Subject: Drum motor for our small belt conveyors

We build short belt conveyors for food plants. The gearmotors beside the frame are hard to clean, so we want a drum motor: a driven belt pulley with motor and gearing closed inside it, whose shaft ends stand still in the frame. We need about 3,000 a year. It's a mid-priced product: cost matters, but a stopped line matters more.

The frame is two steel plates, 12 mm thick and 205 mm apart. Each has a slot 14.2 mm wide, which must also keep the shaft end from turning. The belt is 180 mm wide and there is room for a drum of 90 mm diameter. One fitter lifts it, so keep it under 6 kg without cable.

The loaded belt should run at 0.2 to 0.25 m/s with a pull of 280 N, in either direction. It must track without edge guides. Fitters tension it by feel; expect up to 2,500 N across the drum. The supply is 400 V, three-phase, 50 Hz, from a cabinet 8 m of cable away. A jammed belt must not burn out the motor.

Lines run two shifts, and we want 20,000 hours with ordinary servicing. Our workshops must be able to change worn seals and bearings. The conveyor is hosed down every night with jets and cleaning agents, so we need IP66. The room is between 0 and 35 °C. Anything that could leak must be acceptable near food.

Your works builds small electric motors. We understand that your foundry runs a single general-purpose alloy, and that you can't finish gear teeth once they are hardened. Please work within that, or tell us plainly where it costs performance.

**Design reasoning**

**What the belt asks of the drum**

I choose a drum of 81.5 mm. At 280 N the torque is 280 x 0.04075 = 11.4 Nm, and 0.2 to 0.25 m/s means 47 to 59 rpm. Belts tensioned by feel get overtightened, so I design for 3,300 N across the drum, not 2,500. That puts 1,650 N on each end.

The shafts stand still, so their bending doesn't alternate. From the middle of a 12 mm plate to the middle of the main bearing is 27 mm, which gives 1,650 x 0.027 = 45 Nm at each end. The frame inside carries this moment from one shaft to the other.

**Fitting a motor into 200 mm**

A two-pole motor on 50 Hz turns at a little under 3,000 rpm and needs a ratio near 54. A four-pole motor would halve the ratio, but must give twice the torque. At the same diameter that takes about 100 mm of core instead of 50. The shaft collars are 147 mm apart; gears, flanges and winding heads take 97 mm, so the longer core doesn't fit.

Across the drum the sizes follow from one another: a stator of 70 mm, a standing frame of 74, 1 mm of running gap, then a shell of 76 inside and 81.5 outside. The air gap is 0.25 mm.

**Three gear stages round a standing shaft**

The shaft stands and the shell turns, so the last stage is a ring gear on the drum, driven by a pinion in the standing gear housing: 15 teeth into 60. That leaves 13.4 to 1. In one stage, a 13-tooth pinion of module 0.5 would need a wheel of 174 teeth, 87 mm across, wider than the drum. Two stages do it: 14 into 53, then 13 into 46. The total is 53.6 to 1.

Planetary stages would share the load, but each adds planets, pins and a carrier. One output pinion is enough: 12.9 Nm on the ring's 30 mm pitch radius is 430 N. Over 8.65 mm of shared tooth width at module 1, with a form factor of about 0.35, that is 142 MPa at the root; case-hardened 16MnCr5 bears about 300 MPa with the load reversing.

The first stage runs fastest, so it is helical, at 15 degrees. Its thrust changes sides when the drum reverses, so shoulders and circlips hold the front rotor bearing both ways. The rear one floats on a wave washer.

**A frame that is also a beam**

Gear housing, motor flange, stator and rear flange are clamped into one beam, with a shaft pressed and keyed into each end. At the gear joint, three M4 screws of about 4 kN each would keep a full 74/66 mm ring closed up to 12,000 N x 16.6 mm = 199 Nm. The window for the output wheel costs roughly 40% of that, which still leaves more than twice the 45 Nm.

The shafts are stainless 303. The rear one is hollow for the cable. At the root of its 17 mm spigot, bored 7 mm, 45 Nm gives about 95 MPa, and at most 110 MPa beside the keyway, which is about half of the yield strength.

The main bearings are 6004. The front one also takes up to about 430 N from the ring gear, 2,080 N in all. With a catalogue rating of 9.4 kN, (9,400 / 2,080)³ is 92 million turns, or about 30,000 hours at 51 rpm. A shim picked at assembly leaves the drum 0.25 mm of play each way. A frame 100 K hotter than the shell takes up about 0.28 mm of that 0.5 mm, so heat can't jam the bearings.

**Keeping jets out and oil in**

Aluminium end housings would be lighter, but alkaline cleaning agents attack them. The 6 kg limit leaves room for solid stainless 304, so shell and housings are of that.

At each end a flinger on the standing sleeve sits in the recess of a turning labyrinth ring and breaks the jet. A double-lip seal runs behind it. The lip would wear a groove in soft 303, so it runs on a pressed-on sleeve of hardened 420.

The drum holds 0.12 litre of food-grade white oil, up to its axis. Grease would stay where it is thrown; oil reaches every mesh and carries the winding's heat to the shell. Epoxy seals the cable's cores in the shaft, so oil can't creep along their outside. Between the strands it still can: a solder-filled stretch in each core isn't in the model yet.

**Surviving a jammed belt**

A thermal switch on the winding opens at 140 °C. Two of the cable's six cores put it in series with the coil of the cabinet's contactor. The switch closes again as it cools, and the belt could then move under the hands that are clearing it. So the wiring sheet packed with the drum shows a contactor that holds itself in through its own contact: once dropped, it stays off until someone presses start. The other four are the phases and earth. Swapping two phases reverses the drum.

**An end that comes off again**

Screws through the end faces would add pockets for dirt to the two that the oil plugs already make in front. The housings are pressed into the shell, drawn 0.05 mm tight and at most 0.065, with retaining compound. The shell's hoop stress is then at most 193,000 x 0.065 / 77 = 163 MPa. Warmed to 150 °C, the compound lets go, and a puller uses the oil ports in front or two M6 threads under the data plate at the rear.

**Making 3,000 a year**

- Shell, housings, labyrinth rings, sleeves and shafts are turned. Each housing's bearing seat and spigot are cut in one chucking.
- Gear housing and flanges are die cast in A380, which saves milling deep cups from solid. This asks for draft of 1 to 3 degrees and 0.5 mm of stock on machined faces.
- Both cores are stamped from 0.5 mm electrical steel. A rotor foundry die casts the cage through the rotor core in Al 99.7, which our own foundry doesn't run.
- Pinions and wheels are hobbed in 16MnCr5 and case hardened. The ring gear is broached and nitrided, so its teeth are open at both ends.
- Slot insulation is cut from sheet and formed; the winding caps are moulded.

Bearings, seals, keys, screws, plugs, gland, cable and thermal switch are bought.

**Closing it up**

Assembly starts at the motor flange. The rotor goes in from one side, the layshafts and gear housing from the other. The wound stator slides over the rotor. The rear flange lies open beside it while the leads are crimped, then three long screws close the motor. The front housing, with bearing and ring gear, is pressed into the shell; the drive slides in; the rear housing follows. Seals, labyrinth rings and sleeves go in last, then oil.

**Check against the brief**

- Frame: met. Flats of 14 mm enter the 14.2 mm slots. The drum is 200.5 mm long over its data plate, and clears the plates by at least 1.25 mm with all play taken up.
- Diameter: met, 81.5 mm. Belt width: met, on a 195 mm shell.
- Tracking: a 1 mm crown on diameter; to be tested.
- Speed: not shown yet, to be tested; the estimate is only 8% above 0.2 m/s, and below 2,510 rpm the gear ratio must change. At 2,720 rpm the drum makes 2,720 / 53.6 = 50.7 rpm, and 50.7 / 60 x π x 0.0815 = 0.22 m/s. This takes a cage bought in rotor aluminium, Al 99.7. Our foundry's A380 conducts poorly: with it I estimate 2,300 rpm and 0.18 m/s, which is too slow.
- Pull: 0.27 Nm x 53.6, less 11% for losses, is 12.9 Nm or 317 N; to be tested.
- Either direction: met, by swapping two phases; the front rotor bearing is held both ways.
- Belt tension: met for shafts, main bearings and gear joint at 3,300 N; the cast hubs and the clamped stator are to be tested.
- Mass: about 5.1 kg estimated without cable; to be weighed.
- 20,000 hours: to be tested. The output pinion's large needle bearing is the shortest-lived, at an estimated 27,000 hours. Gear flanks stay as hobbed after hardening, which costs noise and perhaps life; their contact pressure must be worked out before release. Oil is changed about every 10,000 hours.
- Jammed belt, IP66 and room temperature: to be tested. The winding runs at about 5.3 A/mm², which is high, and relies on the oil for cooling. The data plate is of stainless 304, like the housing under it, because alkaline cleaning agents would attack anodised aluminium.
- Supply and cable: met, with about 10 m of cable.
- Servicing: seals and main bearings need heat and a puller; a trial must show that 150 °C at the rear housing spares the cable's PUR jacket, or the compound must change. For the bearings of rotor and gears, the motor itself must be taken apart; whether your workshops can do that is open, and needs a written procedure.
- Food contact: met by the choice of oil.
- Cleaning: open. The oil plugs' pockets, 4.5 mm deep, need flush plugs or covers, and 303, 420 and NBR must be checked against your cleaning agents.
- Cost: not costed.

The drum must be mounted level within 5 degrees, or the oil leaves one end.

design.py (build123d, millimetres) builds the pieces and their assembly, and ends with product, the parts list, where each made piece names the folder of its shop programs. Its other words: bodies: what moves as one, the first standing still; joins: how the copies of a body hold; joints: a tree, each at 0 in the pose drawn; couples: gears, screws, belts and cables; order: each copy with the way it comes from, and how far; show: about six seconds of the product at work; stands: false if it is held, hung or bolted down; mounted: what a wall, door or bench holds; part_of: the larger machine; in_place: wound, tied or threaded where it sits; carries: the load of its use; yearly: how many are made in a year; spec: the ratings, loads, sizes and flows of such a product; lead: screwed in along its way; harnesses: wires and cables with their ends, holds and runs, cut to length; fills: oil, gas, sand, potting or vacuum in a vessel, not drawn; tolerances: datums, sizes and fits that matter, by piece. Part 1 of 2:

FILE: design.py
"""Conveyor drum motor: 75 W, 400 V three-phase, 53.6 to 1, 0.22 m/s. Each piece is built about z, the drum's axis."""
from collections import namedtuple
from math import acos, asin, atan, atan2, copysign, cos, degrees, hypot, pi, radians, sin, tan

from build123d import *


# Shell and end housings
FACE, SHELL_D, SHELL_END_D = 200, 81.5, 80.5
BAND = 65  # cylindrical middle of the crown
SHELL_BORE, SEAT_D, SEAT_DEPTH = 76, 77, 34
MOUTH_D, MOUTH_L = 77.3, 7  # the O-ring's band, wider than the press fit that passes it
RIM, RIM_CHAMFER, EDGE = 2.5, 0.8, 0.3
HOUSING_L, RIB_D, REAR_SEAT_END, REAR_HUB_D = 24.5, 37, 21, 52
O_RING, GROOVE_D, GROOVE_W, GROOVE_AT = 2, 74.1, 3, 4.5  # O-ring 73 x 2, squeezed 20%
PLATE_D, PLATE_BORE, PLATE_T, PLATE_CHORD = 75, 43, 0.5, 4  # data plate; its chord lies past the centre
PLUG_D, PLUG_PITCH, PLUG_L, PLUG_CIRCLE, PLUG_ANGLES = 8, 1, 8, 56, (90, 270)  # DIN 908 M8 x 1 oil ports
PLUG_SEAT_D, PLUG_SEAT, COPPER_T = 13, 4.5, 1  # on DIN 7603 copper rings
PULLER_D, PULLER_TAP = 6, 10  # two threads under the data plate take a puller, as the oil ports do at the front

# Fits on diameter, play along the axis, and leads
BEARING_FIT, WHEEL_PRESS, PRESS, RING_PRESS, SHELL_PRESS, SEAL_PRESS, SLIP = 0.01, 0.01, 0.02, 0.05, 0.05, 0.3, 0.07
END_PLAY, DRUM_PLAY = 0.15, 0.25  # each way; the drum's is set by the shim, picked from 0.1 to 1.2 to suit the stator's length
CHAMFER, LEAD = 0.5, 1

# Limits on the drawn sizes, under and over, that keep the press fits tight and the ring gear centred; the dowels' position
SHAFT_LIMITS, WHEEL_LIMITS, SLEEVE_LIMITS, REGISTER_LIMITS = [0, 0.011], [0, 0.006], [-0.012, 0], [0, 0.03]
NEEDLE_R6, LAY_R6, DOWEL_PLACE = [-0.011, 0], [-0.005, 0.004], 0.015

# Bought parts: bore, outside, width; keys to DIN 6885: width, height, length, depth in the shaft, depth in the hub
Ring = namedtuple("Ring", "bore d w")
Key = namedtuple("Key", "w h l shaft hub")
Clip = namedtuple("Clip", "groove band lug gap")
MAIN, ROTOR_BEARING, SEAL = Ring(20, 42, 12), Ring(10, 22, 6), Ring(25, 40, 7)  # ISO 15: 6004 C3, 6900; DIN 3760 AS
NEEDLE, LAY_NEEDLE = Ring(10, 14, 10), Ring(6, 10, 8)  # HK1010, HK0608
THRUST, LAY_THRUST, SHIM = Ring(10.1, 16, 0.5), Ring(6.1, 12, 0.5), Ring(20.1, 28, 0.5)  # DIN 988
WAVE, BUSH, BUSH_COLLAR = Ring(17.8, 21.6, 1.2), Ring(5, 6, 12), Ring(5, 7, 1)
SHAFT_KEY, OUTPUT_KEY, MIDDLE_KEY = Key(5, 3, 16, 1.9, 1.2), Key(3, 3, 6, 1.8, 1.4), Key(2, 2, 6, 1.2, 1)
BORE_CLIP, SHAFT_CLIP, CLIP_T, CLIP_SLOT = Clip(23, -2.5, -4.2, 5.1), Clip(9.6, 1.8, 3.3, 2.4), 1, 1.1  # DIN 472 22 x 1, DIN 471 10 x 1

# Bearing seats. The main bearings' outer rings turn under the belt's load: N7 and retaining compound on them, g6 in their bores.
# The rotor has k5, M7 and circlips at its fixed bearing and H7 at the floating one; the needle cups have R6, and run on h6
MAIN_JOURNAL, ROTOR_JOURNAL = MAIN.bore - BEARING_FIT, ROTOR_BEARING.bore + 0.005
MAIN_BORE, FIXED_BORE, FLOATING_BORE = MAIN.d - PRESS, ROTOR_BEARING.d - BEARING_FIT, ROTOR_BEARING.d + BEARING_FIT
NEEDLE_BORE, LAY_BORE, SLEEVE_BORE = NEEDLE.d - PRESS, LAY_NEEDLE.d - PRESS, MAIN_JOURNAL - PRESS
LAY_JOURNAL_L, NEEDLE_SUNK, LAY_OIL_HOLE = 9, 0.25, 7

# Labyrinths, shafts and gland
LABYRINTH_W, RECESS_D, RECESS, LABYRINTH_BORE = 4, 35, 2.6, 25.6
FLINGER_D, FLINGER_T, FLINGER_R, SLEEVE_AT = 33, 1.5, 0.8, 0.5
SLEEVE_L = 11  # pressed on by a tool that stops on the shaft's end, so that it stays 1 clear of the bearing
STUB_D, REAR_STUB, FLATS, FLATS_AT = 19.9, 21, 14, 2  # 20 h11, for slots 14.2 wide in brackets 205 apart
FRONT_STUB, COLLAR_D, COLLAR_L, SPIGOT_D, SPIGOT_L = 15, 25, 2, 17, 19
CABLE_D, CABLE_BORE, LEAD_HOLE, LEAD_AT = 6, 7, 6, 14  # cores leave LEAD_AT past the collar
GLAND_D, GLAND_PITCH, GLAND_THREAD, PORT_THREAD, PORT_DEPTH = 10, 1, 12, 13, 16  # EN 60423 M10 x 1
GLAND_AF, GLAND_HEX, GLAND_NECK, NECK_END, GLAND_L, NUT_AF, NUT_AT, GLAND_SEAL = 15, 3, 11, 14, 20, 13, 6.5, 9

# Gears, 20 degrees: normal module, teeth, shift, helix, face width
Gear = namedtuple("Gear", "module teeth shift helix w")
ROTOR_PINION, MIDDLE_WHEEL = Gear(0.5, 14, 0.3, 15, 7.5), Gear(0.5, 53, -0.3, -15, 7)
MIDDLE_PINION, OUTPUT_WHEEL = Gear(0.6, 13, 0.3, 0, 9.2), Gear(0.6, 46, -0.3, 0, 8)
OUTPUT_PINION, RING_GEAR = Gear(1, 15, 0.3, 0, 10.5), Gear(1, 60, 0.3, 0, 9.5)
BACKLASH = 0.03
MIDDLE_SEAT, OUTPUT_SEAT, OUTPUT_ANGLE = 6.5, 8.5, -22
RING_D, REGISTER_D, REGISTER = 76.6, 65, 2
RING_SCREWS, RING_CIRCLE, RING_SCREW_L, RING_TAP, RING_HOLE = 6, 70.5, 16, 6, 3.4  # M3

# Die-cast gear housing and flanges
CASE_D, CASE_BORE, WALL, HUB_D, HUB_OFFSET, BOSS_D, RIB_W = 74, 66, 5, 28, 1, 8, 4
DRAFT, CORE_DRAFT, BOSS_DRAFT, STOCK, ROOT_R = 1, 2, 3, 0.5, 0.6
SCREW_CIRCLE, SCREW_HOLE, SCREW_ANGLES, OIL_ANGLES = 66, 4.5, (60, 180, 300), (0, 120, 240)  # M4
GEAR_SCREW_L, GEAR_TAP, TIE_SCREW_L, TIE_TAP = 35, 13.5, 90, 12.5
DOWEL_CIRCLE, DOWEL_ANGLES, DOWEL_D, DOWEL_L, DOWEL_DEPTH = 64, (90, 270), 3, 10, 5.2
GEAR_BOSS, GEAR_FLOOR, GEAR_PAD, WINDOW_W, NEEDLE_BOSS_D, LAY_BOSS_D = 10, 19.5, 20.5, 28, 21, 18
MOTOR_FLANGE_L, MOTOR_FLOOR, MOTOR_PAD, ROTOR_SEAT, ROTOR_BOSS, ROTOR_HOLE, ROTOR_BOSS_D = 26, 4, 8.5, 9.5, 18.5, 18, 27
LIP, REAR_BEARING, REAR_FLOOR, OIL_HOLE, OIL_AT = 2.5, 7, 24, 8, 11
EARTH_CIRCLE, EARTH_ANGLE, EARTH_SCREW_L, TERMINAL_T, LOCK_WASHER = 50, -30, 10, 0.75, Ring(4.1, 7, 1.2)

# Two-pole cage motor: 0.27 Nm beyond the oil's drag, at 2720 rpm and 0.23 A
STATOR_D, STATOR_BORE, STACK, AIR_GAP = 70, 34, 50, 0.25
SLOTS, TOOTH_W, SLOT_TOP, SLOT_FLOOR, SLOT_R, SLOT_MOUTH = 12, 3.2, 18.2, 26, 3.5, 2  # round floors leave 6.4 of yoke at the notches
LINER_T, CUFF, WEDGE_LEG, WEDGE_R, COILS = 0.25, 3, 2.5, 0.5, 6
HEAD_D, HEAD_BORE, HEAD_L, DENT_D = 62, 36.2, 16, 10.8  # 160 mm2 where three coils cross, 117 at the dents, where two do
CAP_T, CAP_WINDOW, CAP_WINDOW_ARC, SEPARATOR_L, SEPARATOR_H, SEPARATOR_AT = 1, 9, 24, 18, 12, (21.5, 6)
BARS, ROTOR_TOOTH, BAR_FOOT, BAR_TOP, BAR_R, SKEW, END_RING = 17, 2.1, 10, 15.9, 0.7, 20, Ring(15, 32.8, 6)
ROTOR_D, ROTOR_BORE, ROTOR_COLLAR, ROTOR_NECK = STATOR_BORE - 2 * AIR_GAP, 12, 13.5, 6.2

# The wiring's room, between the rear winding cap and the flange's floor; its angles count from the lead bush
CAP_TURN, LEAD_TIE_ANGLES, CRIMP_ANGLE, WINDOW_ANGLE = 240, (132, 228), 180, 254
SWITCH_D, SWITCH_T, SWITCH_ANGLE, SWITCH_TURN = 8, 4, WINDOW_ANGLE + CAP_WINDOW_ARC, 215
LEAD_TIE_BORE, LEAD_TIE_W, LEAD_TIE_T, LEAD_TIE_HEAD = 3.6, 2.5, 1, (3.6, 5, 4.7)
BRIDGE_W, BRIDGE_L, BRIDGE_GAP, TIE_SLOT_W, TIE_SLOT_L, SHUT_OFF = 2.5, 6.5, 1.3, 3.5, 7, 5
CRIMP_R, CRIMP_L, CRIMP_LAYERS, LEAD_PITCH = 22.5, 18, (2.6, 5.2), 1.6  # crimps are 3 across in their shrink tube
TERMINAL_TURN, TERMINAL_L, BARREL_R, SPARE_CIRCLE, SPARE_R = 225, 11, 1.65, 44, 5.5  # the earth core's terminal and its spare turn
STRIP_AT = 175  # the jacket ends in the shaft, under the potting

ROLL, PLATE_TURN = 15, 196
COIL_CENTRE, COIL_X, COIL_Y, COIL_TURNS, COIL_START, COIL_TWIST = (-194, -13), 143, 158, 9, 83, 240
TIE_ANGLES, TIE_BORE, TIE_W, TIE_T, COIL_SPREAD = (68, 245), 26, 3.6, 1.2, 4
BAG_W, BAG_L, BAG_HEAD, BAG_T, BAG_TURN, SHEET_W = 108, 150, 14, 0.6, 224, 76


def pitch_r(gear):
    return gear.module * gear.teeth / cos(radians(gear.helix)) / 2


def tip_d(gear):
    return 2 * (pitch_r(gear) + gear.module * (1 + gear.shift))


def polar(r, angle):
    return r * cos(radians(angle)), r * sin(radians(angle))


def on_circle(d, angles):
    return [polar(d / 2, angle) for angle in angles]


# Layshaft centres, from the three centre distances
FIRST, SECOND = pitch_r(ROTOR_PINION) + pitch_r(MIDDLE_WHEEL), pitch_r(MIDDLE_PINION) + pitch_r(OUTPUT_WHEEL)
THIRD = pitch_r(RING_GEAR) - pitch_r(OUTPUT_PINION)
MIDDLE_ANGLE = OUTPUT_ANGLE + degrees(acos((FIRST**2 + THIRD**2 - SECOND**2) / (2 * FIRST * THIRD)))
MIDDLE, OUTPUT = polar(FIRST, MIDDLE_ANGLE), polar(THIRD, OUTPUT_ANGLE)
SCREWS, DOWELS = on_circle(SCREW_CIRCLE, SCREW_ANGLES), on_circle(DOWEL_CIRCLE, DOWEL_ANGLES)
RING_HOLES = on_circle(RING_CIRCLE, range(0, 360, 360 // RING_SCREWS))
PLUGS, EARTH = on_circle(PLUG_CIRCLE, PLUG_ANGLES), polar(EARTH_CIRCLE / 2, EARTH_ANGLE)

# Stations along the axis, from the face at the gear end
MAIN_AT, RING_AT, HUB_AT = HOUSING_L - MAIN.w, HOUSING_L - REGISTER, HOUSING_L + COLLAR_L
PAD_AT = HUB_AT + GEAR_PAD
OUTPUT_AT = HUB_AT + GEAR_BOSS - THRUST.w - END_PLAY - OUTPUT_PINION.w
OUTPUT_WHEEL_AT, MIDDLE_WHEEL_AT = PAD_AT + THRUST.w + END_PLAY, PAD_AT + END_PLAY + MIDDLE_PINION.w
MIDDLE_AT, MOTOR_AT = PAD_AT + END_PLAY - LAY_JOURNAL_L, MIDDLE_WHEEL_AT + MIDDLE_WHEEL.w + END_PLAY + LAY_THRUST.w
LAY_END = MIDDLE_WHEEL_AT + MIDDLE_WHEEL.w + LAY_JOURNAL_L
STATOR_AT = MOTOR_AT + MOTOR_FLANGE_L
REAR_AT = STATOR_AT + STACK
SHELL_L, RING_W, GEAR_L, REAR_L = FACE - 2 * RIM, REGISTER + RING_GEAR.w, MOTOR_AT - HUB_AT, FACE - HUB_AT - REAR_AT
ROTOR_SEAT_END, REAR_SEAT = ROTOR_SEAT + ROTOR_BEARING.w, REAR_BEARING + ROTOR_BEARING.w + WAVE.w
LAY_FLOOR = GEAR_PAD - LAY_THRUST.w - NEEDLE_SUNK - LAY_NEEDLE.w
SHAFT_KEY_AT, MIDDLE_KEY_AT = HUB_AT + SPIGOT_L / 2, MIDDLE_WHEEL_AT - MIDDLE_AT + MIDDLE_WHEEL.w / 2
OUTPUT_KEY_AT = OUTPUT_WHEEL_AT - OUTPUT_AT + OUTPUT_WHEEL.w / 2
HEAD_R = (HEAD_D + HEAD_BORE) / 4
UP = (Align.CENTER, Align.CENTER, Align.MIN)


def half_section(*points):
    """The half section of a round piece, from (diameter, z) corners."""
    Polygon(*[(d / 2, z) for d, z in points], align=None)


def steps(start, *lengths, edge=CHAMFER):
    """Corners of a stepped shaft from start, each step (diameter, where it ends). Edges are chamfered; steps too low for a shoulder are cones."""
    def corner(d, beside, z, way):
        size = min(edge, round((d - beside) / 8, 1))
        return [(d, z)] if d < beside else [(d, z + way * CHAMFER)] if d - beside < 1 else [(d - 2 * size, z), (d, z + way * size)]

    points, sizes = [], [0, *(d for d, _ in lengths), 0]
    for before, (d, end), after in zip(sizes, lengths, sizes[2:]):
        points += corner(d, before, start, 1) + corner(d, after, end, -1)[::-1]
        start = end
    return points


def shaft_section(points):
    half_section((0, points[0][1]), *points, (0, points[-1][1]))


def bore(d, start, end, at=((0, 0),), way=Plane.XY):
    """Flat-bottomed holes along z."""
    with Locations(way), Locations(*[(x, y, (start + end) / 2) for x, y in at]):
        Cylinder(d / 2, abs(end - start), mode=Mode.SUBTRACT)


def seat(d, mouth, floor, at=((0, 0),)):
    """Bored seats with a lead-in."""
    bore(d, mouth, floor, at)
    add([drafted(d + 2 * EDGE, mouth, copysign(2 * EDGE, floor - mouth), 45, centre) for centre in at], mode=Mode.SUBTRACT)


def drafted(d, z, h, angle, at=(0, 0)):
    """A round boss of diameter d at z, which narrows over h; h is negative downward."""
    return Solid.make_cone(d / 2, d / 2 - abs(h) * tan(radians(angle)), abs(h), Plane((*at, z), z_dir=(0, 0, h)))


def hub_keyway(key, d, turn=0):
    with Locations(Rot(0, 0, turn) * Pos((d / 2 + key.hub) / 2, 0, 0)):
        Box(d / 2 + key.hub, key.w, FACE, mode=Mode.SUBTRACT)


def tooth_flanks(gear, inner=False):
    """The rising and falling involute of each tooth, the first on +x; of each gap, for an inner gear."""
    m, r, alpha = gear.module, pitch_r(gear), atan(tan(radians(20)) / cos(radians(gear.helix)))
    root, tip = r + m * (gear.shift - (1 if inner else 1.25)), r + m * (gear.shift + (1.25 if inner else 1.1))
    base = r * cos(alpha)
    half = (pi / 2 + 2 * gear.shift * tan(radians(20))) / gear.teeth + (BACKLASH if inner else -BACKLASH) / (2 * r) + tan(alpha) - alpha
    radii = [root + (tip - root) * k / 5 for k in range(6)]
    flank = [(s, degrees(half - tan(a := acos(min(base / s, 1))) + a)) for s in radii]
    turns = [360 * k / gear.teeth for k in range(gear.teeth)]
    return [[polar(s, turn + side * a) for s, a in flank[::-side]] for turn in turns for side in (-1, 1)]


def make_teeth(gear, inner=False):
    flanks = tooth_flanks(gear, inner)
    with BuildSketch() as outline:
        with BuildLine():
            for flank, following in zip(flanks, flanks[1:] + flanks[:1]):
                Spline(*flank)
                RadiusArc(flank[-1], following[0], -hypot(*flank[-1]))
        make_face()
    if gear.helix:
        return Solid.extrude_linear_with_rotation(outline.face(), (0, 0, 0), (0, 0, gear.w), degrees(gear.w * tan(radians(gear.helix)) / pitch_r(gear)))
    return Solid.extrude(outline.face(), (0, 0, gear.w))


def make_gaps(gear):
    """What the hob takes from a blank."""
    return Solid.make_cylinder(tip_d(gear), gear.w) - make_teeth(gear)


# ---- Turning with the belt

SHELL_OUTSIDE = [(SHELL_END_D - 2 * EDGE, 0), (SHELL_END_D, EDGE), (SHELL_D, (SHELL_L - BAND) / 2)]
SHELL_INSIDE = [(MOUTH_D + LEAD, 0), (MOUTH_D, 2 * LEAD), (MOUTH_D, MOUTH_L), (SEAT_D, MOUTH_L + LEAD), (SEAT_D, SEAT_DEPTH), (SHELL_BORE, SEAT_DEPTH + LEAD)]


def make_shell():
    end = SHELL_INSIDE[::-1] + SHELL_OUTSIDE
    with BuildPart() as shell:
        with BuildSketch(Plane.XZ):
            half_section(*end, *[(d, SHELL_L - z) for d, z in end[::-1]])
        revolve(axis=Axis.Z)
    return shell.part


HOUSING_RIM = [(SHELL_END_D - 2 * RIM_CHAMFER, 0), (SHELL_END_D, RIM_CHAMFER), (SHELL_END_D, RIM - EDGE), (SHELL_END_D - 2 * EDGE, RIM)]
SEAL_SEAT = [(SEAL.d + 2 * CHAMFER, 0), (SEAL.d, LEAD), (SEAL.d, LABYRINTH_W + SEAL.w), (RIB_D, LABYRINTH_W + SEAL.w)]
MAIN_SEAT = [(MAIN.d + 2 * CHAMFER, HOUSING_L), (MAIN_BORE, HOUSING_L - CHAMFER), (MAIN_BORE, MAIN_AT), (RIB_D, MAIN_AT)]


def housing_spigot(seat_end, hub_d):
    d, neck, neck_end = SEAT_D + SHELL_PRESS, MOUTH_D - 0.1, GROOVE_AT + GROOVE_W + LEAD
    return [(neck, RIM), (neck, neck_end), (d, neck_end + CHAMFER), (d, seat_end - LEAD), (d - 2 * EDGE, seat_end),
            (hub_d, seat_end), (hub_d, HOUSING_L - CHAMFER), (hub_d - 2 * CHAMFER, HOUSING_L)]


FRONT_SPIGOT, REAR_SPIGOT = housing_spigot(RING_AT, REGISTER_D - SLIP), housing_spigot(REAR_SEAT_END, REAR_HUB_D)


def make_housing(spigot):
    with BuildPart() as housing:
        with BuildSketch(Plane.XZ):
            half_section(*HOUSING_RIM, *spigot, *MAIN_SEAT, *SEAL_SEAT[::-1])
            with Locations((GROOVE_D / 2, GROOVE_AT)):
                Rectangle(O_RING, GROOVE_W, align=Align.MIN, mode=Mode.SUBTRACT)
        revolve(axis=Axis.Z)
    return housing.part


def make_rear_housing():
    with BuildPart() as housing:
        add(make_housing(REAR_SPIGOT))
        bore(PULLER_D, 0, PULLER_TAP, PLUGS)
        bore(PULLER_D - 1, 0, PULLER_TAP + 3, PLUGS)
    return housing.part


def make_front_housing():
    with BuildPart() as housing:
        add(make_housing(FRONT_SPIGOT))
        bore(PLUG_SEAT_D, 0, PLUG_SEAT, PLUGS)
        bore(PLUG_D, 0, PLUG_SEAT + PLUG_L + 2 * PLUG_PITCH, PLUGS)
        bore(PLUG_D - PLUG_PITCH, 0, HOUSING_L, PLUGS)
        bore(3, RING_AT, RING_AT - RING_TAP, RING_HOLES)
        bore(2.5, RING_AT, RING_AT - RING_TAP - 2, RING_HOLES)
    return housing.part


RING_OUTSIDE = steps(0, (RING_D, RING_W), edge=EDGE)
RING_BORE = 2 * (pitch_r(RING_GEAR) + RING_GEAR.module * (RING_GEAR.shift - 1))
RING_INSIDE = [(REGISTER_D + 2 * EDGE, 0), (REGISTER_D, EDGE), (REGISTER_D, REGISTER + EDGE), (RING_BORE, REGISTER + EDGE), (RING_BORE, RING_W)]


def make_ring_gear():
    with BuildPart() as ring:
        with BuildSketch(Plane.XZ):
            half_section(*RING_OUTSIDE, *RING_INSIDE[::-1])
        revolve(axis=Axis.Z)
        add(Pos(0, 0, REGISTER) * Rot(0, 0, 180 / RING_GEAR.teeth) * make_teeth(RING_GEAR, inner=True), mode=Mode.SUBTRACT)
        bore(RING_HOLE, 0, RING_W, RING_HOLES)
    return ring.part


LABYRINTH_OUTSIDE = steps(0, (SEAL.d + RING_PRESS, LABYRINTH_W), edge=EDGE)
LABYRINTH_INSIDE = [(RECESS_D + 2 * EDGE, 0), (RECESS_D, EDGE), (RECESS_D, RECESS), (LABYRINTH_BORE, RECESS), (LABYRINTH_BORE, LABYRINTH_W)]


def make_labyrinth_ring():
    with BuildPart() as ring:
        with BuildSketch(Plane.XZ):
            half_section(*LABYRINTH_OUTSIDE, *LABYRINTH_INSIDE[::-1])
        revolve(axis=Axis.Z)
    return ring.part


def make_data_plate():
    with BuildPart() as plate:
        with BuildSketch():
            Circle(PLATE_D / 2)
            Circle(PLATE_BORE / 2, mode=Mode.SUBTRACT)
            split(bisect_by=Plane.YZ.offset(-PLATE_CHORD))
        extrude(amount=PLATE_T)
    return plate.part


# ---- Standing still

SLEEVE_OUTSIDE = [*steps(0, (FLINGER_D, FLINGER_T), edge=EDGE), (SEAL.bore, FLINGER_T), (SEAL.bore, SLEEVE_L - 1.5 * LEAD), (SEAL.bore - 1.5 * LEAD, SLEEVE_L)]
SLEEVE_INSIDE = [(MAIN.bore + 2 * CHAMFER, 0), (SLEEVE_BORE, CHAMFER), (SLEEVE_BORE, SLEEVE_L - EDGE), (MAIN.bore + 2 * EDGE, SLEEVE_L)]


def make_seal_sleeve():
    with BuildPart() as sleeve:
        with BuildSketch(Plane.XZ) as section:
            half_section(*SLEEVE_OUTSIDE, *SLEEVE_INSIDE[::-1])
            fillet(section.vertices().sort_by_distance((SEAL.bore / 2, FLINGER_T))[0], FLINGER_R)
        revolve(axis=Axis.Z)
    return sleeve.part


FRONT_OUTSIDE, REAR_OUTSIDE = (
    steps(-stub, (STUB_D, 0), (MAIN_JOURNAL, HOUSING_L + DRUM_PLAY + shim), (COLLAR_D, HUB_AT), (SPIGOT_D + PRESS, HUB_AT + SPIGOT_L))
    for stub, shim in ((FRONT_STUB, 0), (REAR_STUB, SHIM.w)))
CABLE_END = HUB_AT + LEAD_AT + LEAD_HOLE / 2  # the bore is blind, and holds the potting


def make_shaft(outside):
    with BuildPart() as shaft:
        with BuildSketch(Plane.XZ):
            shaft_section(outside)
        revolve(axis=Axis.Z)
        with Locations(*[(side * (FLATS + STUB_D) / 2, 0, -FLATS_AT - REAR_STUB) for side in (-1, 1)]):
            Box(STUB_D, STUB_D, REAR_STUB, align=UP, mode=Mode.SUBTRACT)
        with BuildSketch(Plane.YZ.offset(SHAFT_KEY.shaft - SPIGOT_D / 2)), Locations((0, SHAFT_KEY_AT)):
            SlotOverall(SHAFT_KEY.l, SHAFT_KEY.w, rotation=90)
        extrude(amount=-SHAFT_KEY.w, mode=Mode.SUBTRACT)
    return shaft.part


def make_front_shaft():
    return make_shaft(FRONT_OUTSIDE)


def make_rear_shaft():  # the cable's way through it
    with BuildPart() as shaft:
        add(make_shaft(REAR_OUTSIDE))
        bore(CABLE_BORE, -REAR_STUB, CABLE_END)
        bore(GLAND_D, -REAR_STUB, PORT_THREAD - REAR_STUB)
        bore(GLAND_D - GLAND_PITCH, -REAR_STUB, PORT_DEPTH - REAR_STUB)
        bore(LEAD_HOLE, 0, SPIGOT_D, [(0, HUB_AT + LEAD_AT)], Plane.YZ)
    return shaft.part


def make_room(rim, floor, bosses, d=CASE_BORE, boss_d=BOSS_D, wall=0):
    """The cored inside of a cup, with bosses along its side; with a wall, its outside."""
    with BuildPart() as room:
        with BuildSketch(Plane.XY.offset(rim)) as outline:
            Circle(d / 2 + wall)
            with Locations(*bosses):
                Circle(boss_d / 2 - wall, mode=Mode.SUBTRACT)
            fillet([v for v in outline.vertices() if abs(v.Y) > 1e-3], 2.5 + wall)
        extrude(amount=floor - rim + wall)
        draft(room.faces().filter_by(Plane.XY, reverse=True), Plane((0, 0, rim), z_dir=(0, 0, floor - rim)), CORE_DRAFT)
        fillet(room.faces().sort_by(Axis.Z)[0 if floor < rim else -1].edges(), 1 + wall)
    return room.part


def make_ribs(z, h, rounds, ribs):
    """Bosses (centre, diameter) and radial ribs (angle, reach, width) that run into each other, on the wall at z."""
    with BuildPart() as cluster:
        with BuildSketch(Plane.XY.offset(z)) as outline:
            for centre, d in rounds:
                with Locations(centre):
                    Circle(d / 2)
            for angle, reach, w in ribs:
                Rectangle(reach, w, rotation=angle, align=(Align.MIN, Align.CENTER))
            fillet(outline.vertices(), 1.2)
        extrude(amount=h)
        draft(cluster.faces().filter_by(Plane.XY, reverse=True), Plane((0, 0, z), z_dir=(0, 0, h)), BOSS_DRAFT)
    return cluster.part


def roots(casting, *heights):
    """The edges where bosses and ribs stand on a wall."""
    walls = [face for face in casting.faces().filter_by(Plane.XY) if round(face.center().Z, 3) in heights]
    return [edge for face in walls for wire in face.inner_wires() for edge in wire.edges()]


def oil_holes(z, angles=OIL_ANGLES):
    for angle in angles:
        bore(OIL_HOLE, CASE_BORE / 2 - 2, CASE_D, [(0, z)], Plane.YZ.rotated((0, 0, angle)))


def make_gear_housing_casting():
    rim, front, hub = GEAR_L + STOCK, GEAR_FLOOR - WALL, polar(-HUB_OFFSET, OUTPUT_ANGLE)  # the hub leans away from the output pinion
    with BuildPart() as casting:
        add([drafted(CASE_D, GEAR_FLOOR, -WALL, DRAFT), drafted(CASE_D, GEAR_FLOOR, rim - GEAR_FLOOR, DRAFT)])
        add(make_room(rim, GEAR_FLOOR, SCREWS + DOWELS), mode=Mode.SUBTRACT)
        with BuildSketch(Plane.XY.offset(rim)), Locations(polar(CASE_BORE / 2, OUTPUT_ANGLE)):  # window for the output wheel, and for oil
            Rectangle(WINDOW_W, WINDOW_W + 1, rotation=OUTPUT_ANGLE)
        extrude(amount=GEAR_FLOOR - rim, taper=CORE_DRAFT, mode=Mode.SUBTRACT)
        lay_bosses = [(MIDDLE, LAY_BOSS_D), (OUTPUT, NEEDLE_BOSS_D)]
        add(make_ribs(GEAR_FLOOR, GEAR_PAD + STOCK - GEAR_FLOOR, lay_bosses, []))
        add(make_ribs(front, GEAR_BOSS - STOCK - front, [(hub, HUB_D + 2), *lay_bosses], [(a, CASE_BORE / 2, RIB_W) for a in OIL_ANGLES[1:]]))
        add(drafted(HUB_D, GEAR_BOSS - STOCK, -GEAR_BOSS, CORE_DRAFT, hub))
        fillet(roots(casting, front, GEAR_BOSS - STOCK), ROOT_R)
    return casting.part


def make_gear_housing():
    with BuildPart() as housing:
        add(make_gear_housing_casting())
        split(bisect_by=Plane.XY)
        split(bisect_by=Plane.XY.offset(GEAR_L), keep=Keep.BOTTOM)
        bore(NEEDLE_BOSS_D + 1, GEAR_PAD, GEAR_PAD + 1, [MIDDLE, OUTPUT])
        bore(LAY_THRUST.d + 1, GEAR_PAD, GEAR_PAD - LAY_THRUST.w, [MIDDLE])
        bore(THRUST.d + 2, 0, GEAR_BOSS, [OUTPUT])
        seat(SPIGOT_D, 0, GEAR_L)
        hub_keyway(SHAFT_KEY, SPIGOT_D, 180)
        seat(NEEDLE_BORE, GEAR_PAD, 0, [OUTPUT])
        seat(LAY_BORE, GEAR_PAD - LAY_THRUST.w, LAY_FLOOR, [MIDDLE])
        bore(LAY_OIL_HOLE, 0, LAY_FLOOR, [MIDDLE])
        bore(SCREW_HOLE, 0, GEAR_L, SCREWS)
        bore(DOWEL_D, GEAR_L, GEAR_L - DOWEL_DEPTH, DOWELS)
        oil_holes(GEAR_L - OIL_AT, OIL_ANGLES[1:])
    return housing.part


def make_motor_flange_casting():
    rim = MOTOR_FLANGE_L + LIP + STOCK
    with BuildPart() as casting:
        add(drafted(CASE_D, rim, -rim - STOCK, DRAFT))
        add(make_room(rim, MOTOR_FLOOR, SCREWS), mode=Mode.SUBTRACT)
        ribs = [(OUTPUT_ANGLE, CASE_BORE / 2 + 1, LAY_BOSS_D - 2), (SCREW_ANGLES[1], SCREW_CIRCLE / 2, RIB_W)]
        add(make_ribs(MOTOR_FLOOR, MOTOR_PAD - MOTOR_FLOOR, [((0, 0), ROTOR_BOSS_D + 4), (MIDDLE, LAY_BOSS_D)], ribs))
        add([drafted(BOSS_D, MOTOR_FLOOR, MOTOR_PAD - 1 - MOTOR_FLOOR, BOSS_DRAFT, dowel) for dowel in DOWELS])
        add(drafted(ROTOR_BOSS_D + 1.5, MOTOR_PAD, ROTOR_BOSS + STOCK - MOTOR_PAD, BOSS_DRAFT))
        fillet(roots(casting, MOTOR_PAD), ROOT_R)
    return casting.part


def make_motor_flange():
    with BuildPart() as flange:
        add(make_motor_flange_casting())
        split(bisect_by=Plane.XY)
        split(bisect_by=Plane.XY.offset(MOTOR_FLANGE_L + LIP), keep=Keep.BOTTOM)
        seat(STATOR_D, MOTOR_FLANGE_L + LIP, MOTOR_FLANGE_L)
        bore(ROTOR_BOSS_D + 2, ROTOR_BOSS, MOTOR_FLANGE_L)
        seat(FIXED_BORE, ROTOR_BOSS, ROTOR_SEAT)
        bore(BORE_CLIP.groove, ROTOR_SEAT_END, ROTOR_SEAT_END + CLIP_SLOT)
        bore(ROTOR_HOLE, 0, ROTOR_SEAT)
        seat(LAY_BORE, 0, ROTOR_SEAT, [MIDDLE, OUTPUT])
        bore(DOWEL_D, 0, DOWEL_DEPTH, DOWELS)
        bore(SCREW_HOLE, MOTOR_FLANGE_L, MOTOR_FLANGE_L + LIP, SCREWS)
        bore(3.3, 0, MOTOR_FLANGE_L, SCREWS)
        bore(4, 0, GEAR_TAP, SCREWS)
        bore(4, MOTOR_FLANGE_L - TIE_TAP, MOTOR_FLANGE_L, SCREWS)
        oil_holes(MOTOR_FLANGE_L - OIL_AT)
    return flange.part


def make_rear_flange_casting():
    rim, back = -LIP - STOCK, REAR_FLOOR + WALL
    with BuildPart() as casting:
        add(drafted(CASE_D, rim, back - rim, DRAFT))
        add(make_room(rim, REAR_FLOOR, SCREWS), mode=Mode.SUBTRACT)
        add(drafted(ROTOR_BOSS_D + 1, REAR_FLOOR, REAR_BEARING - STOCK - REAR_FLOOR, CORE_DRAFT))
        add(make_ribs(back, REAR_L - 1 - back, [((0, 0), HUB_D + 2)], [(a, CASE_BORE / 2, RIB_W) for a in OIL_ANGLES]))
        add(drafted(BOSS_D + 1, back, REAR_L - 1 - back, BOSS_DRAFT, EARTH))
        add(drafted(HUB_D, REAR_L - 1, 1 + STOCK, BOSS_DRAFT))
        fillet(roots(casting, REAR_FLOOR, back, REAR_L - 1), ROOT_R)
    return casting.part


def make_rear_flange():
    with BuildPart() as flange:
        add(make_rear_flange_casting())
        split(bisect_by=Plane.XY.offset(-LIP))
        split(bisect_by=Plane.XY.offset(REAR_L), keep=Keep.BOTTOM)
        seat(STATOR_D, -LIP, 0)
        bore(ROTOR_BOSS_D + 2, 0, REAR_BEARING)
        seat(FLOATING_BORE, REAR_BEARING, REAR_SEAT)
        seat(SPIGOT_D, REAR_L, 0)
        hub_keyway(SHAFT_KEY, SPIGOT_D, 180)
        bore(SCREW_HOLE, -LIP, REAR_L, SCREWS)
        bore(4, REAR_FLOOR, REAR_L, [EARTH])
        bore(LEAD_HOLE, 0, CASE_D, [(0, REAR_L - LEAD_AT)], Plane.YZ)
        oil_holes(OIL_AT)
    return flange.part


def slot_side(x, inset):
    return x, x * tan(pi / SLOTS) - (TOOTH_W / 2 + inset) / cos(pi / SLOTS)


def slot_outline(inset=0):
    """One stator slot on +x, between parallel-sided teeth."""
    side = [slot_side(SLOT_TOP, inset), slot_side(SLOT_FLOOR - inset, inset)]
    with BuildSketch() as slot:
        Polygon(*[(x, -y) for x, y in side], *side[::-1], align=None)
        fillet(slot.vertices().group_by(Axis.X)[-1], SLOT_R - inset)
    return slot.sketch


def make_stator_core(stock=0):
    with BuildPart() as core:
        with BuildSketch():
            Circle((STATOR_D - SLIP + stock) / 2)
            Circle(STATOR_BORE / 2, mode=Mode.SUBTRACT)
            with PolarLocations(0, SLOTS, 180 / SLOTS):
                add(slot_outline(), mode=Mode.SUBTRACT)
                Rectangle(SLOT_TOP + 1, SLOT_MOUTH, align=(Align.MIN, Align.CENTER), mode=Mode.SUBTRACT)
            with PolarLocations(SCREW_CIRCLE / 2 + SCREW_HOLE / 2, len(SCREWS), SCREW_ANGLES[0]):  # notches for the tie screws
                SlotCenterToCenter(SCREW_HOLE, SCREW_HOLE, mode=Mode.SUBTRACT)
        extrude(amount=STACK)
    return core.part


def make_slot_liner():
    with BuildPart() as liner:
        with BuildSketch():
            add(slot_outline())
            add(slot_outline(LINER_T), mode=Mode.SUBTRACT)
        extrude(amount=STACK + 2 * CUFF)
    return liner.part


def wedge_outline(inset=0):
    """The room behind the slot's mouth, between the liner's legs."""
    side = [slot_side(x, LINER_T + inset) for x in (SLOT_TOP + inset, SLOT_TOP + WEDGE_LEG)]
    with BuildSketch() as room:
        Polygon(*[(x, -y) for x, y in side], *side[::-1], align=None)
        fillet(room.vertices().group_by(Axis.X)[0], WEDGE_R - inset)
    return room.sketch


def make_slot_wedge():  # closes the slot, with its legs inside the liner
    with BuildPart() as wedge:
        with BuildSketch():
            add(wedge_outline())
            add(wedge_outline(LINER_T), mode=Mode.SUBTRACT)
        extrude(amount=STACK + 2 * CUFF)
    return wedge.part


HEADS = Pos(0, 0, STACK) * Rot(0, 0, CAP_TURN), Rot(180, 0, CAP_TURN)  # the front cap's window and bridges face the motor flange's bare floor
SEPARATORS = [head * Rot(0, 0, k * 360 / COILS) * Pos(*SEPARATOR_AT, HEAD_L - SEPARATOR_H / 2) * Rot(0, 90, 0) for head in HEADS for k in range(COILS)]


def make_phase_separator():  # between each coil and the next in the heads
    with BuildPart() as separator:
        Box(SEPARATOR_H, SEPARATOR_L, LINER_T, align=UP)
    return separator.part


def make_head(wall=0):
    """The room of a winding head from the core's face, dented at the tie screws; with a wall, its cap's outside."""
    with BuildPart() as head:
        add(make_room(0, HEAD_L, SCREWS, HEAD_D, DENT_D, wall))
        add(drafted(HEAD_BORE - 2 * wall, 0, HEAD_L + wall, -DRAFT), mode=Mode.SUBTRACT)
        fillet(head.faces().sort_by(Axis.Z)[-1].inner_wires()[0].edges(), 1 + wall)
    return head.part


def make_tie_blocks(across, along, h):
    """Drafted blocks on a head, one at each lead tie."""
    with BuildPart() as blocks:
        with BuildSketch(Plane.XY.offset(HEAD_L)), Locations(*[Rot(0, 0, angle - CAP_TURN) * Pos(HEAD_R, 0) for angle in LEAD_TIE_ANGLES]):
            Rectangle(across, along)
        extrude(amount=h, taper=SHUT_OFF)
    return blocks.part


def make_tie_slots():
    return make_tie_blocks(TIE_SLOT_L, TIE_SLOT_W, BRIDGE_GAP)


def make_winding_cap():  # insulates a head from flange and rotor, and carries the leads
    with BuildPart() as cap:
        add(make_head(CAP_T))
        add(make_head(), mode=Mode.SUBTRACT)
        add(make_tie_blocks(BRIDGE_W, BRIDGE_L, BRIDGE_GAP + CAP_T))  # tie bridges, each over a slot through which the mould's core forms it
        add(make_tie_slots(), mode=Mode.SUBTRACT)
        with BuildSketch(Plane.XY.offset(HEAD_L)):  # window for the leads, the thermal switch and oil
            with BuildLine(mode=Mode.PRIVATE):
                middle = CenterArc((0, 0), HEAD_R, WINDOW_ANGLE - CAP_TURN, CAP_WINDOW_ARC)
            SlotArc(middle, CAP_WINDOW)
        extrude(amount=CAP_T, dir=(0, 0, 1), mode=Mode.SUBTRACT)
    return cap.part


def make_winding():  # the room that three phases in star fill, with their lacing: six coils, each over five teeth
    head, separator = make_head().split(Plane.XY.offset(CUFF)), make_phase_separator()
    with BuildPart() as winding:
        with BuildSketch(mode=Mode.PRIVATE) as side:
            add(slot_outline(LINER_T))
            split(bisect_by=Plane.YZ.offset(SLOT_TOP + WEDGE_LEG))
            add(wedge_outline(LINER_T))
        with BuildSketch(Plane.XY.offset(-CUFF)), PolarLocations(0, SLOTS, 180 / SLOTS):
            add(side.sketch)
        extrude(amount=STACK + 2 * CUFF)
        add([place * head for place in HEADS])
        add([place * separator for place in SEPARATORS], mode=Mode.SUBTRACT)
    return winding.part


# ---- Turning inside

def make_bars():  # between parallel-sided teeth
    side = [(x, x * tan(pi / BARS) - ROTOR_TOOTH / 2) for x in (BAR_FOOT, BAR_TOP)]
    with BuildSketch() as slot:
        Polygon(*[(x, -y) for x, y in side], *side[::-1], align=None)
        fillet(slot.vertices(), BAR_R)
    bar = Solid.extrude_linear_with_rotation(slot.face(), (0, 0, 0), (0, 0, STACK), SKEW)
    return [bar.rotate(Axis.Z, 360 * k / BARS) for k in range(BARS)]


def make_rotor_core(stock=0):
    with BuildPart() as core:
        Cylinder((ROTOR_D + stock) / 2, STACK, align=UP)
        Hole((ROTOR_BORE - stock) / 2)
        add(make_bars(), mode=Mode.SUBTRACT)
    return core.part


def make_end_rings():
    lean = 2 * END_RING.w * tan(radians(BOSS_DRAFT))
    with BuildPart() as rings:
        with BuildSketch(Plane.XZ):
            for z, h in (0, -END_RING.w), (STACK, END_RING.w):
                half_section((END_RING.bore, z), (END_RING.d, z), (END_RING.d - lean, z + h), (END_RING.bore + lean, z + h))
        revolve(axis=Axis.Z)
    return rings.part


def make_rotor_cage():
    with BuildPart() as cage:
        add(make_end_rings())
        add(make_bars())
    return cage.part


def from_pinion(station):
    return station - MIDDLE_WHEEL_AT


CLIP_GROOVE_AT = from_pinion(MOTOR_AT + ROTOR_SEAT) - CLIP_SLOT
ROTOR_OUTSIDE = steps(
    0, (tip_d(ROTOR_PINION), ROTOR_PINION.w), (ROTOR_NECK, CLIP_GROOVE_AT - LEAD), (ROTOR_JOURNAL, from_pinion(MOTOR_AT + ROTOR_SEAT_END)),
    (ROTOR_COLLAR, from_pinion(STATOR_AT)), (ROTOR_BORE + PRESS, from_pinion(REAR_AT + REAR_BEARING)),
    (ROTOR_JOURNAL, from_pinion(REAR_AT + REAR_BEARING + ROTOR_BEARING.w)), edge=EDGE)
MIDDLE_OUTSIDE = steps(
    0, (LAY_NEEDLE.bore, LAY_JOURNAL_L), (tip_d(MIDDLE_PINION), MIDDLE_WHEEL_AT - MIDDLE_AT),
    (MIDDLE_SEAT + WHEEL_PRESS, MIDDLE_WHEEL_AT + MIDDLE_WHEEL.w - MIDDLE_AT), (LAY_NEEDLE.bore, LAY_END - MIDDLE_AT), edge=EDGE)
OUTPUT_OUTSIDE = steps(
    0, (tip_d(OUTPUT_PINION), OUTPUT_PINION.w), (NEEDLE.bore, OUTPUT_WHEEL_AT - OUTPUT_AT),
    (OUTPUT_SEAT + PRESS, OUTPUT_WHEEL_AT + OUTPUT_WHEEL.w - OUTPUT_AT), (LAY_NEEDLE.bore, LAY_END - OUTPUT_AT), edge=EDGE)


def make_pinion_shaft(outside, gear, teeth_at, key=None, seat_d=0, key_at=0):
    with BuildPart() as shaft:
        with BuildSketch(Plane.XZ):
            shaft_section(outside)
        revolve(axis=Axis.Z)
        add(Pos(0, 0, teeth_at) * make_gaps(gear), mode=Mode.SUBTRACT)
        if key:
            with BuildSketch(Plane.YZ.offset(seat_d / 2 - key.shaft)), Locations((0, key_at)):
                SlotOverall(key.l, key.w, rotation=90)
            extrude(amount=key.w, mode=Mode.SUBTRACT)
    return shaft.part


def make_rotor_shaft():
    with BuildPart() as shaft:
        add(make_pinion_shaft(ROTOR_OUTSIDE, ROTOR_PINION, 0))
        add(Pos(0, 0, CLIP_GROOVE_AT) * make_ring(SHAFT_CLIP.groove, ROTOR_COLLAR, CLIP_SLOT), mode=Mode.SUBTRACT)
    return shaft.part


def make_intermediate_pinion():
    return make_pinion_shaft(MIDDLE_OUTSIDE, MIDDLE_PINION, LAY_JOURNAL_L, MIDDLE_KEY, MIDDLE_SEAT, MIDDLE_KEY_AT)


def make_output_pinion():
    return make_pinion_shaft(OUTPUT_OUTSIDE, OUTPUT_PINION, 0, OUTPUT_KEY, OUTPUT_SEAT, OUTPUT_KEY_AT)


def make_wheel(gear, bore_d, key):
    with BuildPart() as wheel:
        with BuildSketch(Plane.XZ):
            shaft_section(steps(0, (tip_d(gear), gear.w), edge=EDGE))
        revolve(axis=Axis.Z)
        seat(bore_d, 0, gear.w)
        hub_keyway(key, bore_d)
        add(make_gaps(gear), mode=Mode.SUBTRACT)
    return wheel.part


def make_intermediate_wheel():
    return make_wheel(MIDDLE_WHEEL, MIDDLE_SEAT, MIDDLE_KEY)


def make_output_wheel():
    return make_wheel(OUTPUT_WHEEL, OUTPUT_SEAT, OUTPUT_KEY)


# ---- Bought

def make_ring(bore_d, d, w, edge=0):
    with BuildPart() as ring:
        Cylinder(d / 2, w, align=UP)
        Hole(bore_d / 2)
        if edge:
            chamfer(ring.edges().filter_by(GeomType.CIRCLE), edge)
    return ring.part


def make_bearing(size):
    between, pitch, ball = size.bore + 0.32 * (size.d - size.bore), (size.bore + size.d) / 2, 0.3 * (size.d - size.bore)
    with BuildPart() as inner:
        add(make_ring(size.bore, between, size.w, EDGE))
        with Locations((0, 0, size.w / 2)):
            Torus(pitch / 2, (ball + SLIP) / 2, mode=Mode.SUBTRACT)
    with BuildPart() as outer:
        add(make_ring(between + 0.6, size.d, size.w, EDGE))
        with Locations((0, 0, size.w / 2)):
            Torus(pitch / 2, ball / 2)
    return inner.part, outer.part


def make_needle_bearing(size, needles):
    with BuildPart() as bearing:
        add(make_ring(size.bore + 1, size.d, size.w, EDGE))
        with Locations((0, 0, 1)), PolarLocations(size.bore / 2 + 0.77, needles):
            Cylinder(0.75, size.w - 2, align=UP)
    return bearing.part


def make_circlip(clip):  # band and lugs stand outward from the groove's floor, or inward if negative
    r, lug = clip.groove / 2, abs(clip.lug)
    eye = r + clip.lug / 2
    turn = degrees(asin((clip.gap + lug) / 2 / eye))
    with BuildPart() as ring:
        add(make_ring(*sorted((2 * r, 2 * (r + clip.band))), CLIP_T))
        Box(2 * r, clip.gap + lug / 2, CLIP_T, align=(Align.MIN, Align.CENTER, Align.MIN), mode=Mode.SUBTRACT)
        with Locations(polar(eye, turn), polar(eye, -turn)):
            Cylinder(lug / 2 - 0.1, CLIP_T, align=UP)
            Hole(lug / 4.4)
    return ring.part


def make_oil_seal():
    case = [(SEAL.d - 1, 0), (SEAL.d + SEAL_PRESS, 0.7), (SEAL.d + SEAL_PRESS, SEAL.w - 0.7), (SEAL.d - 1, SEAL.w), (SEAL.d - 4, SEAL.w), (SEAL.d - 4, 2)]
    lips = [(4.2, 2), (3.6, 3), (5.6, 4.6), (4.6, 6.6), (3.2, 6.6), (-SEAL_PRESS, 5), (2.9, 2), (2.9, 1.4), (0, 0.7), (0, 0.3), (3, 0)]
    with BuildPart() as seal:
        with BuildSketch(Plane.XZ):
            half_section(*case, *[(SEAL.bore + d, z) for d, z in lips])
        revolve(axis=Axis.Z)
    return seal.part


def make_wave_washer():
    sheet, rise = 0.3, (WAVE.w - 0.3) / 2
    rims = [Edge.make_spline([(*polar(d / 2, a), rise + rise * cos(radians(3 * a))) for a in range(0, 360, 10)], periodic=True) for d in (WAVE.bore, WAVE.d)]
    with BuildPart() as washer:
        extrude(Face.make_surface_from_curves(*rims), amount=sheet, dir=(0, 0, 1))
    return washer.part


def make_key(key):
    with BuildPart() as bar:
        with BuildSketch():
            SlotOverall(key.l, key.w)
        extrude(amount=key.h)
        chamfer(bar.edges().group_by(Axis.Z)[0] + bar.edges().group_by(Axis.Z)[-1], 0.2)
    return bar.part


def make_screw(d, length, head_d, head_h, socket, rounded=0.3):
    with BuildPart() as screw:
        Cylinder(head_d / 2, head_h, align=UP)
        fillet(screw.edges().sort_by(Axis.Z)[-1], rounded)
        with BuildSketch():
            Circle(d / 2)
        extrude(amount=-length)
        with BuildSketch(Plane.XY.offset(head_h)):
            RegularPolygon(socket / 2, 6, major_radius=False)
        extrude(amount=-0.6 * head_h, mode=Mode.SUBTRACT)
    return screw.part


def make_earth_terminal():
    with BuildPart() as terminal:
        with BuildSketch():
            Circle(4)
            Rectangle(7, 2.8, align=(Align.MIN, Align.CENTER))
            Circle(2.15, mode=Mode.SUBTRACT)
        extrude(amount=TERMINAL_T)
        with BuildSketch(Plane.YZ.offset(TERMINAL_L)), Locations((0, BARREL_R)):
            Circle(BARREL_R)
            Circle(0.9, mode=Mode.SUBTRACT)
        extrude(amount=-5)
    return terminal.part


def make_lead_bush():
    with BuildPart() as bush:
        add(make_ring(BUSH.bore, BUSH.d - SLIP, BUSH.w))
        add(Pos(0, 0, BUSH.w - BUSH_COLLAR.w) * make_ring(*BUSH_COLLAR))
        fillet(bush.edges().filter_by(GeomType.CIRCLE).group_by(SortBy.RADIUS)[0], EDGE)
    return bush.part


def make_lead_tie():  # round the bundle, which lies along z, and the bridge under it
    with BuildPart() as tie:
        with BuildSketch(mode=Mode.PRIVATE) as eye:
            Circle(LEAD_TIE_BORE / 2)
            Rectangle(LEAD_TIE_BORE, LEAD_TIE_BORE / 2 + CAP_T, align=(Align.CENTER, Align.MAX))
            fillet(eye.vertices().group_by(Axis.Y)[0], (LEAD_TIE_BORE - BRIDGE_W) / 2)
        with BuildSketch():
            offset(eye.sketch, LEAD_TIE_T)
            add(eye.sketch, mode=Mode.SUBTRACT)
        extrude(amount=LEAD_TIE_W / 2, both=True)
        with Locations(((LEAD_TIE_BORE + LEAD_TIE_HEAD[0]) / 2 + EDGE, 0)):  # ratchet head, with the window for strap and pawl
            Box(*LEAD_TIE_HEAD)
            Box(LEAD_TIE_HEAD[0] - 2 * LEAD_TIE_T, LEAD_TIE_HEAD[1], LEAD_TIE_HEAD[2] - 2 * LEAD_TIE_T, mode=Mode.SUBTRACT)
    return tie.part

def make_hexagon(af, z, h):
    with BuildPart() as hexagon:
        with Locations((0, 0, z)):
            Cylinder(0.57 * af, h, align=UP)
        chamfer(hexagon.edges().filter_by(GeomType.CIRCLE), 0.06 * af)
        with BuildSketch(Plane.XY.offset(z)):
            RegularPolygon(af / 2, 6, major_radius=False, rotation=30)
        extrude(amount=h, mode=Mode.INTERSECT)
    return hexagon.part


def make_gland_body():
    with BuildPart() as body:
        add(make_hexagon(GLAND_AF, 0, GLAND_HEX))
        with BuildSketch(Plane.XZ):
            shaft_section(steps(-GLAND_THREAD, (GLAND_D, 0), (GLAND_NECK, NECK_END)))
        revolve(axis=Axis.Z)
        Hole(CABLE_BORE / 2)
        bore(GLAND_SEAL, NUT_AT + 2, GLAND_L)
    return body.part


def make_gland_nut():
    with BuildPart() as nut:
        add(make_hexagon(NUT_AF, NUT_AT, GLAND_L - 2 - NUT_AT))
        add(drafted(NUT_AF - 0.5, GLAND_L - 2, 2, 30))
        Hole(CABLE_BORE / 2)
        bore(GLAND_NECK, NUT_AT, GLAND_L - 3)
    return nut.part


def make_cable_tie():
    with BuildPart() as tie:
        add(make_ring(TIE_BORE, TIE_BORE + 2 * TIE_T, TIE_W))
        with Locations(Rot(0, 0, 115) * Pos(TIE_BORE / 2 + 3, 0, TIE_W / 2)):  # ratchet head
            Box(5, 6.5, 6.5)
    return tie.part


def make_drape(start, end, w, thick):
    path = [(-BAG_HEAD, TIE_BORE + BAG_T / 2), (BAG_HEAD, TIE_BORE + BAG_T / 2), (BAG_L / 2, BAG_T / 2), (BAG_L, BAG_T / 2)]
    with BuildPart() as drape:
        with BuildSketch(Plane.XZ):
            with BuildLine():
                top, bottom = [FilletPolyline(*[(x, z + side * thick / 2) for x, z in path], radius=30) for side in (1, -1)]
                Line(top @ 0, bottom @ 0)
                Line(top @ 1, bottom @ 1)
            make_face()
            with Locations(((start + end) / 2, 0)):
                Rectangle(end - start, 3 * TIE_BORE, mode=Mode.INTERSECT)
        extrude(amount=w / 2, both=True)
    return drape.part


def make_wiring_sheet():
    return make_drape(2 * BAG_HEAD, BAG_L - 8, SHEET_W, BAG_T / 3)


def make_bag():
    with BuildPart() as bag:
        add(make_drape(-BAG_HEAD, BAG_L, BAG_W, BAG_T))
        add(make_drape(2 * BAG_HEAD, BAG_L, SHEET_W, BAG_T / 3), mode=Mode.SUBTRACT)
        with Locations(Rot(0, 0, TIE_ANGLES[1] - BAG_TURN)), GridLocations(14, 0, 2, 1):  # eyes for the tie
            Box(8, 2 * TIE_W, 3 * TIE_BORE, mode=Mode.SUBTRACT)
    return bag.part


# ---- Places

DRUM = Plane((0, FACE / 2, SHELL_D / 2), (sin(radians(ROLL)), 0, -cos(radians(ROLL))), (0, -1, 0))
FRONT, REAR, FLIP = DRUM.location, DRUM.location * Pos(0, 0, FACE) * Rot(180, 0, 0), Rot(180, 0, 0)


def at(station, centre=(0, 0), turn=0):
    return FRONT * Pos(*centre, station) * Rot(0, 0, turn)


def meshed(turn, centre, gear, other_centre, other):
    """How far the other gear is turned, so that its teeth lie in this one's gaps."""
    line = degrees(atan2(other_centre[1] - centre[1], other_centre[0] - centre[0]))
    return line + 180 + (180 - (turn - line) * gear.teeth) / other.teeth


RING_TURN = OUTPUT_ANGLE - 180 / RING_GEAR.teeth
MIDDLE_TURN = meshed(OUTPUT_ANGLE, OUTPUT, OUTPUT_WHEEL, MIDDLE, MIDDLE_PINION)
ROTOR_TURN = meshed(MIDDLE_TURN, MIDDLE, MIDDLE_WHEEL, (0, 0), ROTOR_PINION)
HEAD_AT, EARTH_AT, LEAD_OUT = REAR_AT + HEAD_L, REAR_AT + REAR_FLOOR, FACE - HUB_AT - LEAD_AT
BUNDLE_AT = HEAD_AT + BRIDGE_GAP + CAP_T + LEAD_TIE_BORE / 2
LEAD_TIES = [at(BUNDLE_AT, polar(HEAD_R, angle), angle) * Rot(90, 0, 0) for angle in LEAD_TIE_ANGLES]
SWITCH_PLACE = at(HEAD_AT, polar(HEAD_R, SWITCH_ANGLE), SWITCH_TURN)
EARTH_PLACE = at(EARTH_AT, EARTH, TERMINAL_TURN) * FLIP


def on_coil(angle, out=0, z=0):
    return Vector(COIL_CENTRE[0] + polar(COIL_X + out, angle)[0], COIL_CENTRE[1] + polar(COIL_Y + out, angle)[1], z)


def in_keyway(key, d, z):
    return Pos(d / 2 - key.shaft, 0, z) * Rot(0, 90, 0)


def tie_place(angle):
    return Plane(on_coil(angle, z=TIE_BORE / 2 + TIE_T), (*polar(1, angle), 0), (*polar(1, angle - 90), 0)).location * Pos(0, 0, -TIE_W / 2)


if __name__ == "__main__":
    main_inner, main_outer = make_bearing(MAIN)
    rotor_inner, rotor_outer = make_bearing(ROTOR_BEARING)
    seal, labyrinth, sleeve, tie = make_oil_seal(), make_labyrinth_ring(), make_seal_sleeve(), make_cable_tie()
    liner, wedge, separator, cap = make_slot_liner(), make_slot_wedge(), make_phase_separator(), make_winding_cap()
    ends, gland = (FRONT, REAR), at(FACE + REAR_STUB + COPPER_T)
    slots = [at(STATOR_AT - CUFF, turn=(k + 0.5) * 360 / SLOTS) for k in range(SLOTS)]
    rotor_seats = [at(MOTOR_AT + ROTOR_SEAT), at(REAR_AT + REAR_BEARING)]
    lay_seats = [at(HUB_AT + LAY_FLOOR, MIDDLE), *[at(MOTOR_AT + NEEDLE_SUNK, centre) for centre in (MIDDLE, OUTPUT)]]
    middle, output = at(MIDDLE_AT, MIDDLE, MIDDLE_TURN), at(OUTPUT_AT, OUTPUT, OUTPUT_ANGLE)
    ports = [at(PLUG_SEAT, turn=RING_TURN) * Pos(*plug) * FLIP for plug in PLUGS]
    bag = Pos(on_coil(TIE_ANGLES[1])) * Rot(0, 0, BAG_TURN)
    assembly = Compound(children=[
        at(HUB_AT) * make_gear_housing(),  # Gear housing-1
        at(MOTOR_AT) * make_motor_flange(),  # Motor flange-1
        at(REAR_AT) * make_rear_flange(),  # Rear flange-1
        FRONT * make_front_shaft(),  # Front shaft-1
        REAR * make_rear_shaft(),  # Rear shaft-1
        *[end * Rot(0, 0, 180) * in_keyway(SHAFT_KEY, SPIGOT_D, SHAFT_KEY_AT) * make_key(SHAFT_KEY) for end in ends],  # Shaft key
        *[end * Pos(0, 0, SLEEVE_AT) * sleeve for end in ends],  # Seal sleeve
        REAR * Pos(0, 0, HOUSING_L + DRUM_PLAY) * make_ring(*SHIM),  # Shim-1
        *[at(MOTOR_AT - DOWEL_L / 2, dowel) * Cylinder(DOWEL_D / 2, DOWEL_L, align=UP) for dowel in DOWELS],  # Dowel
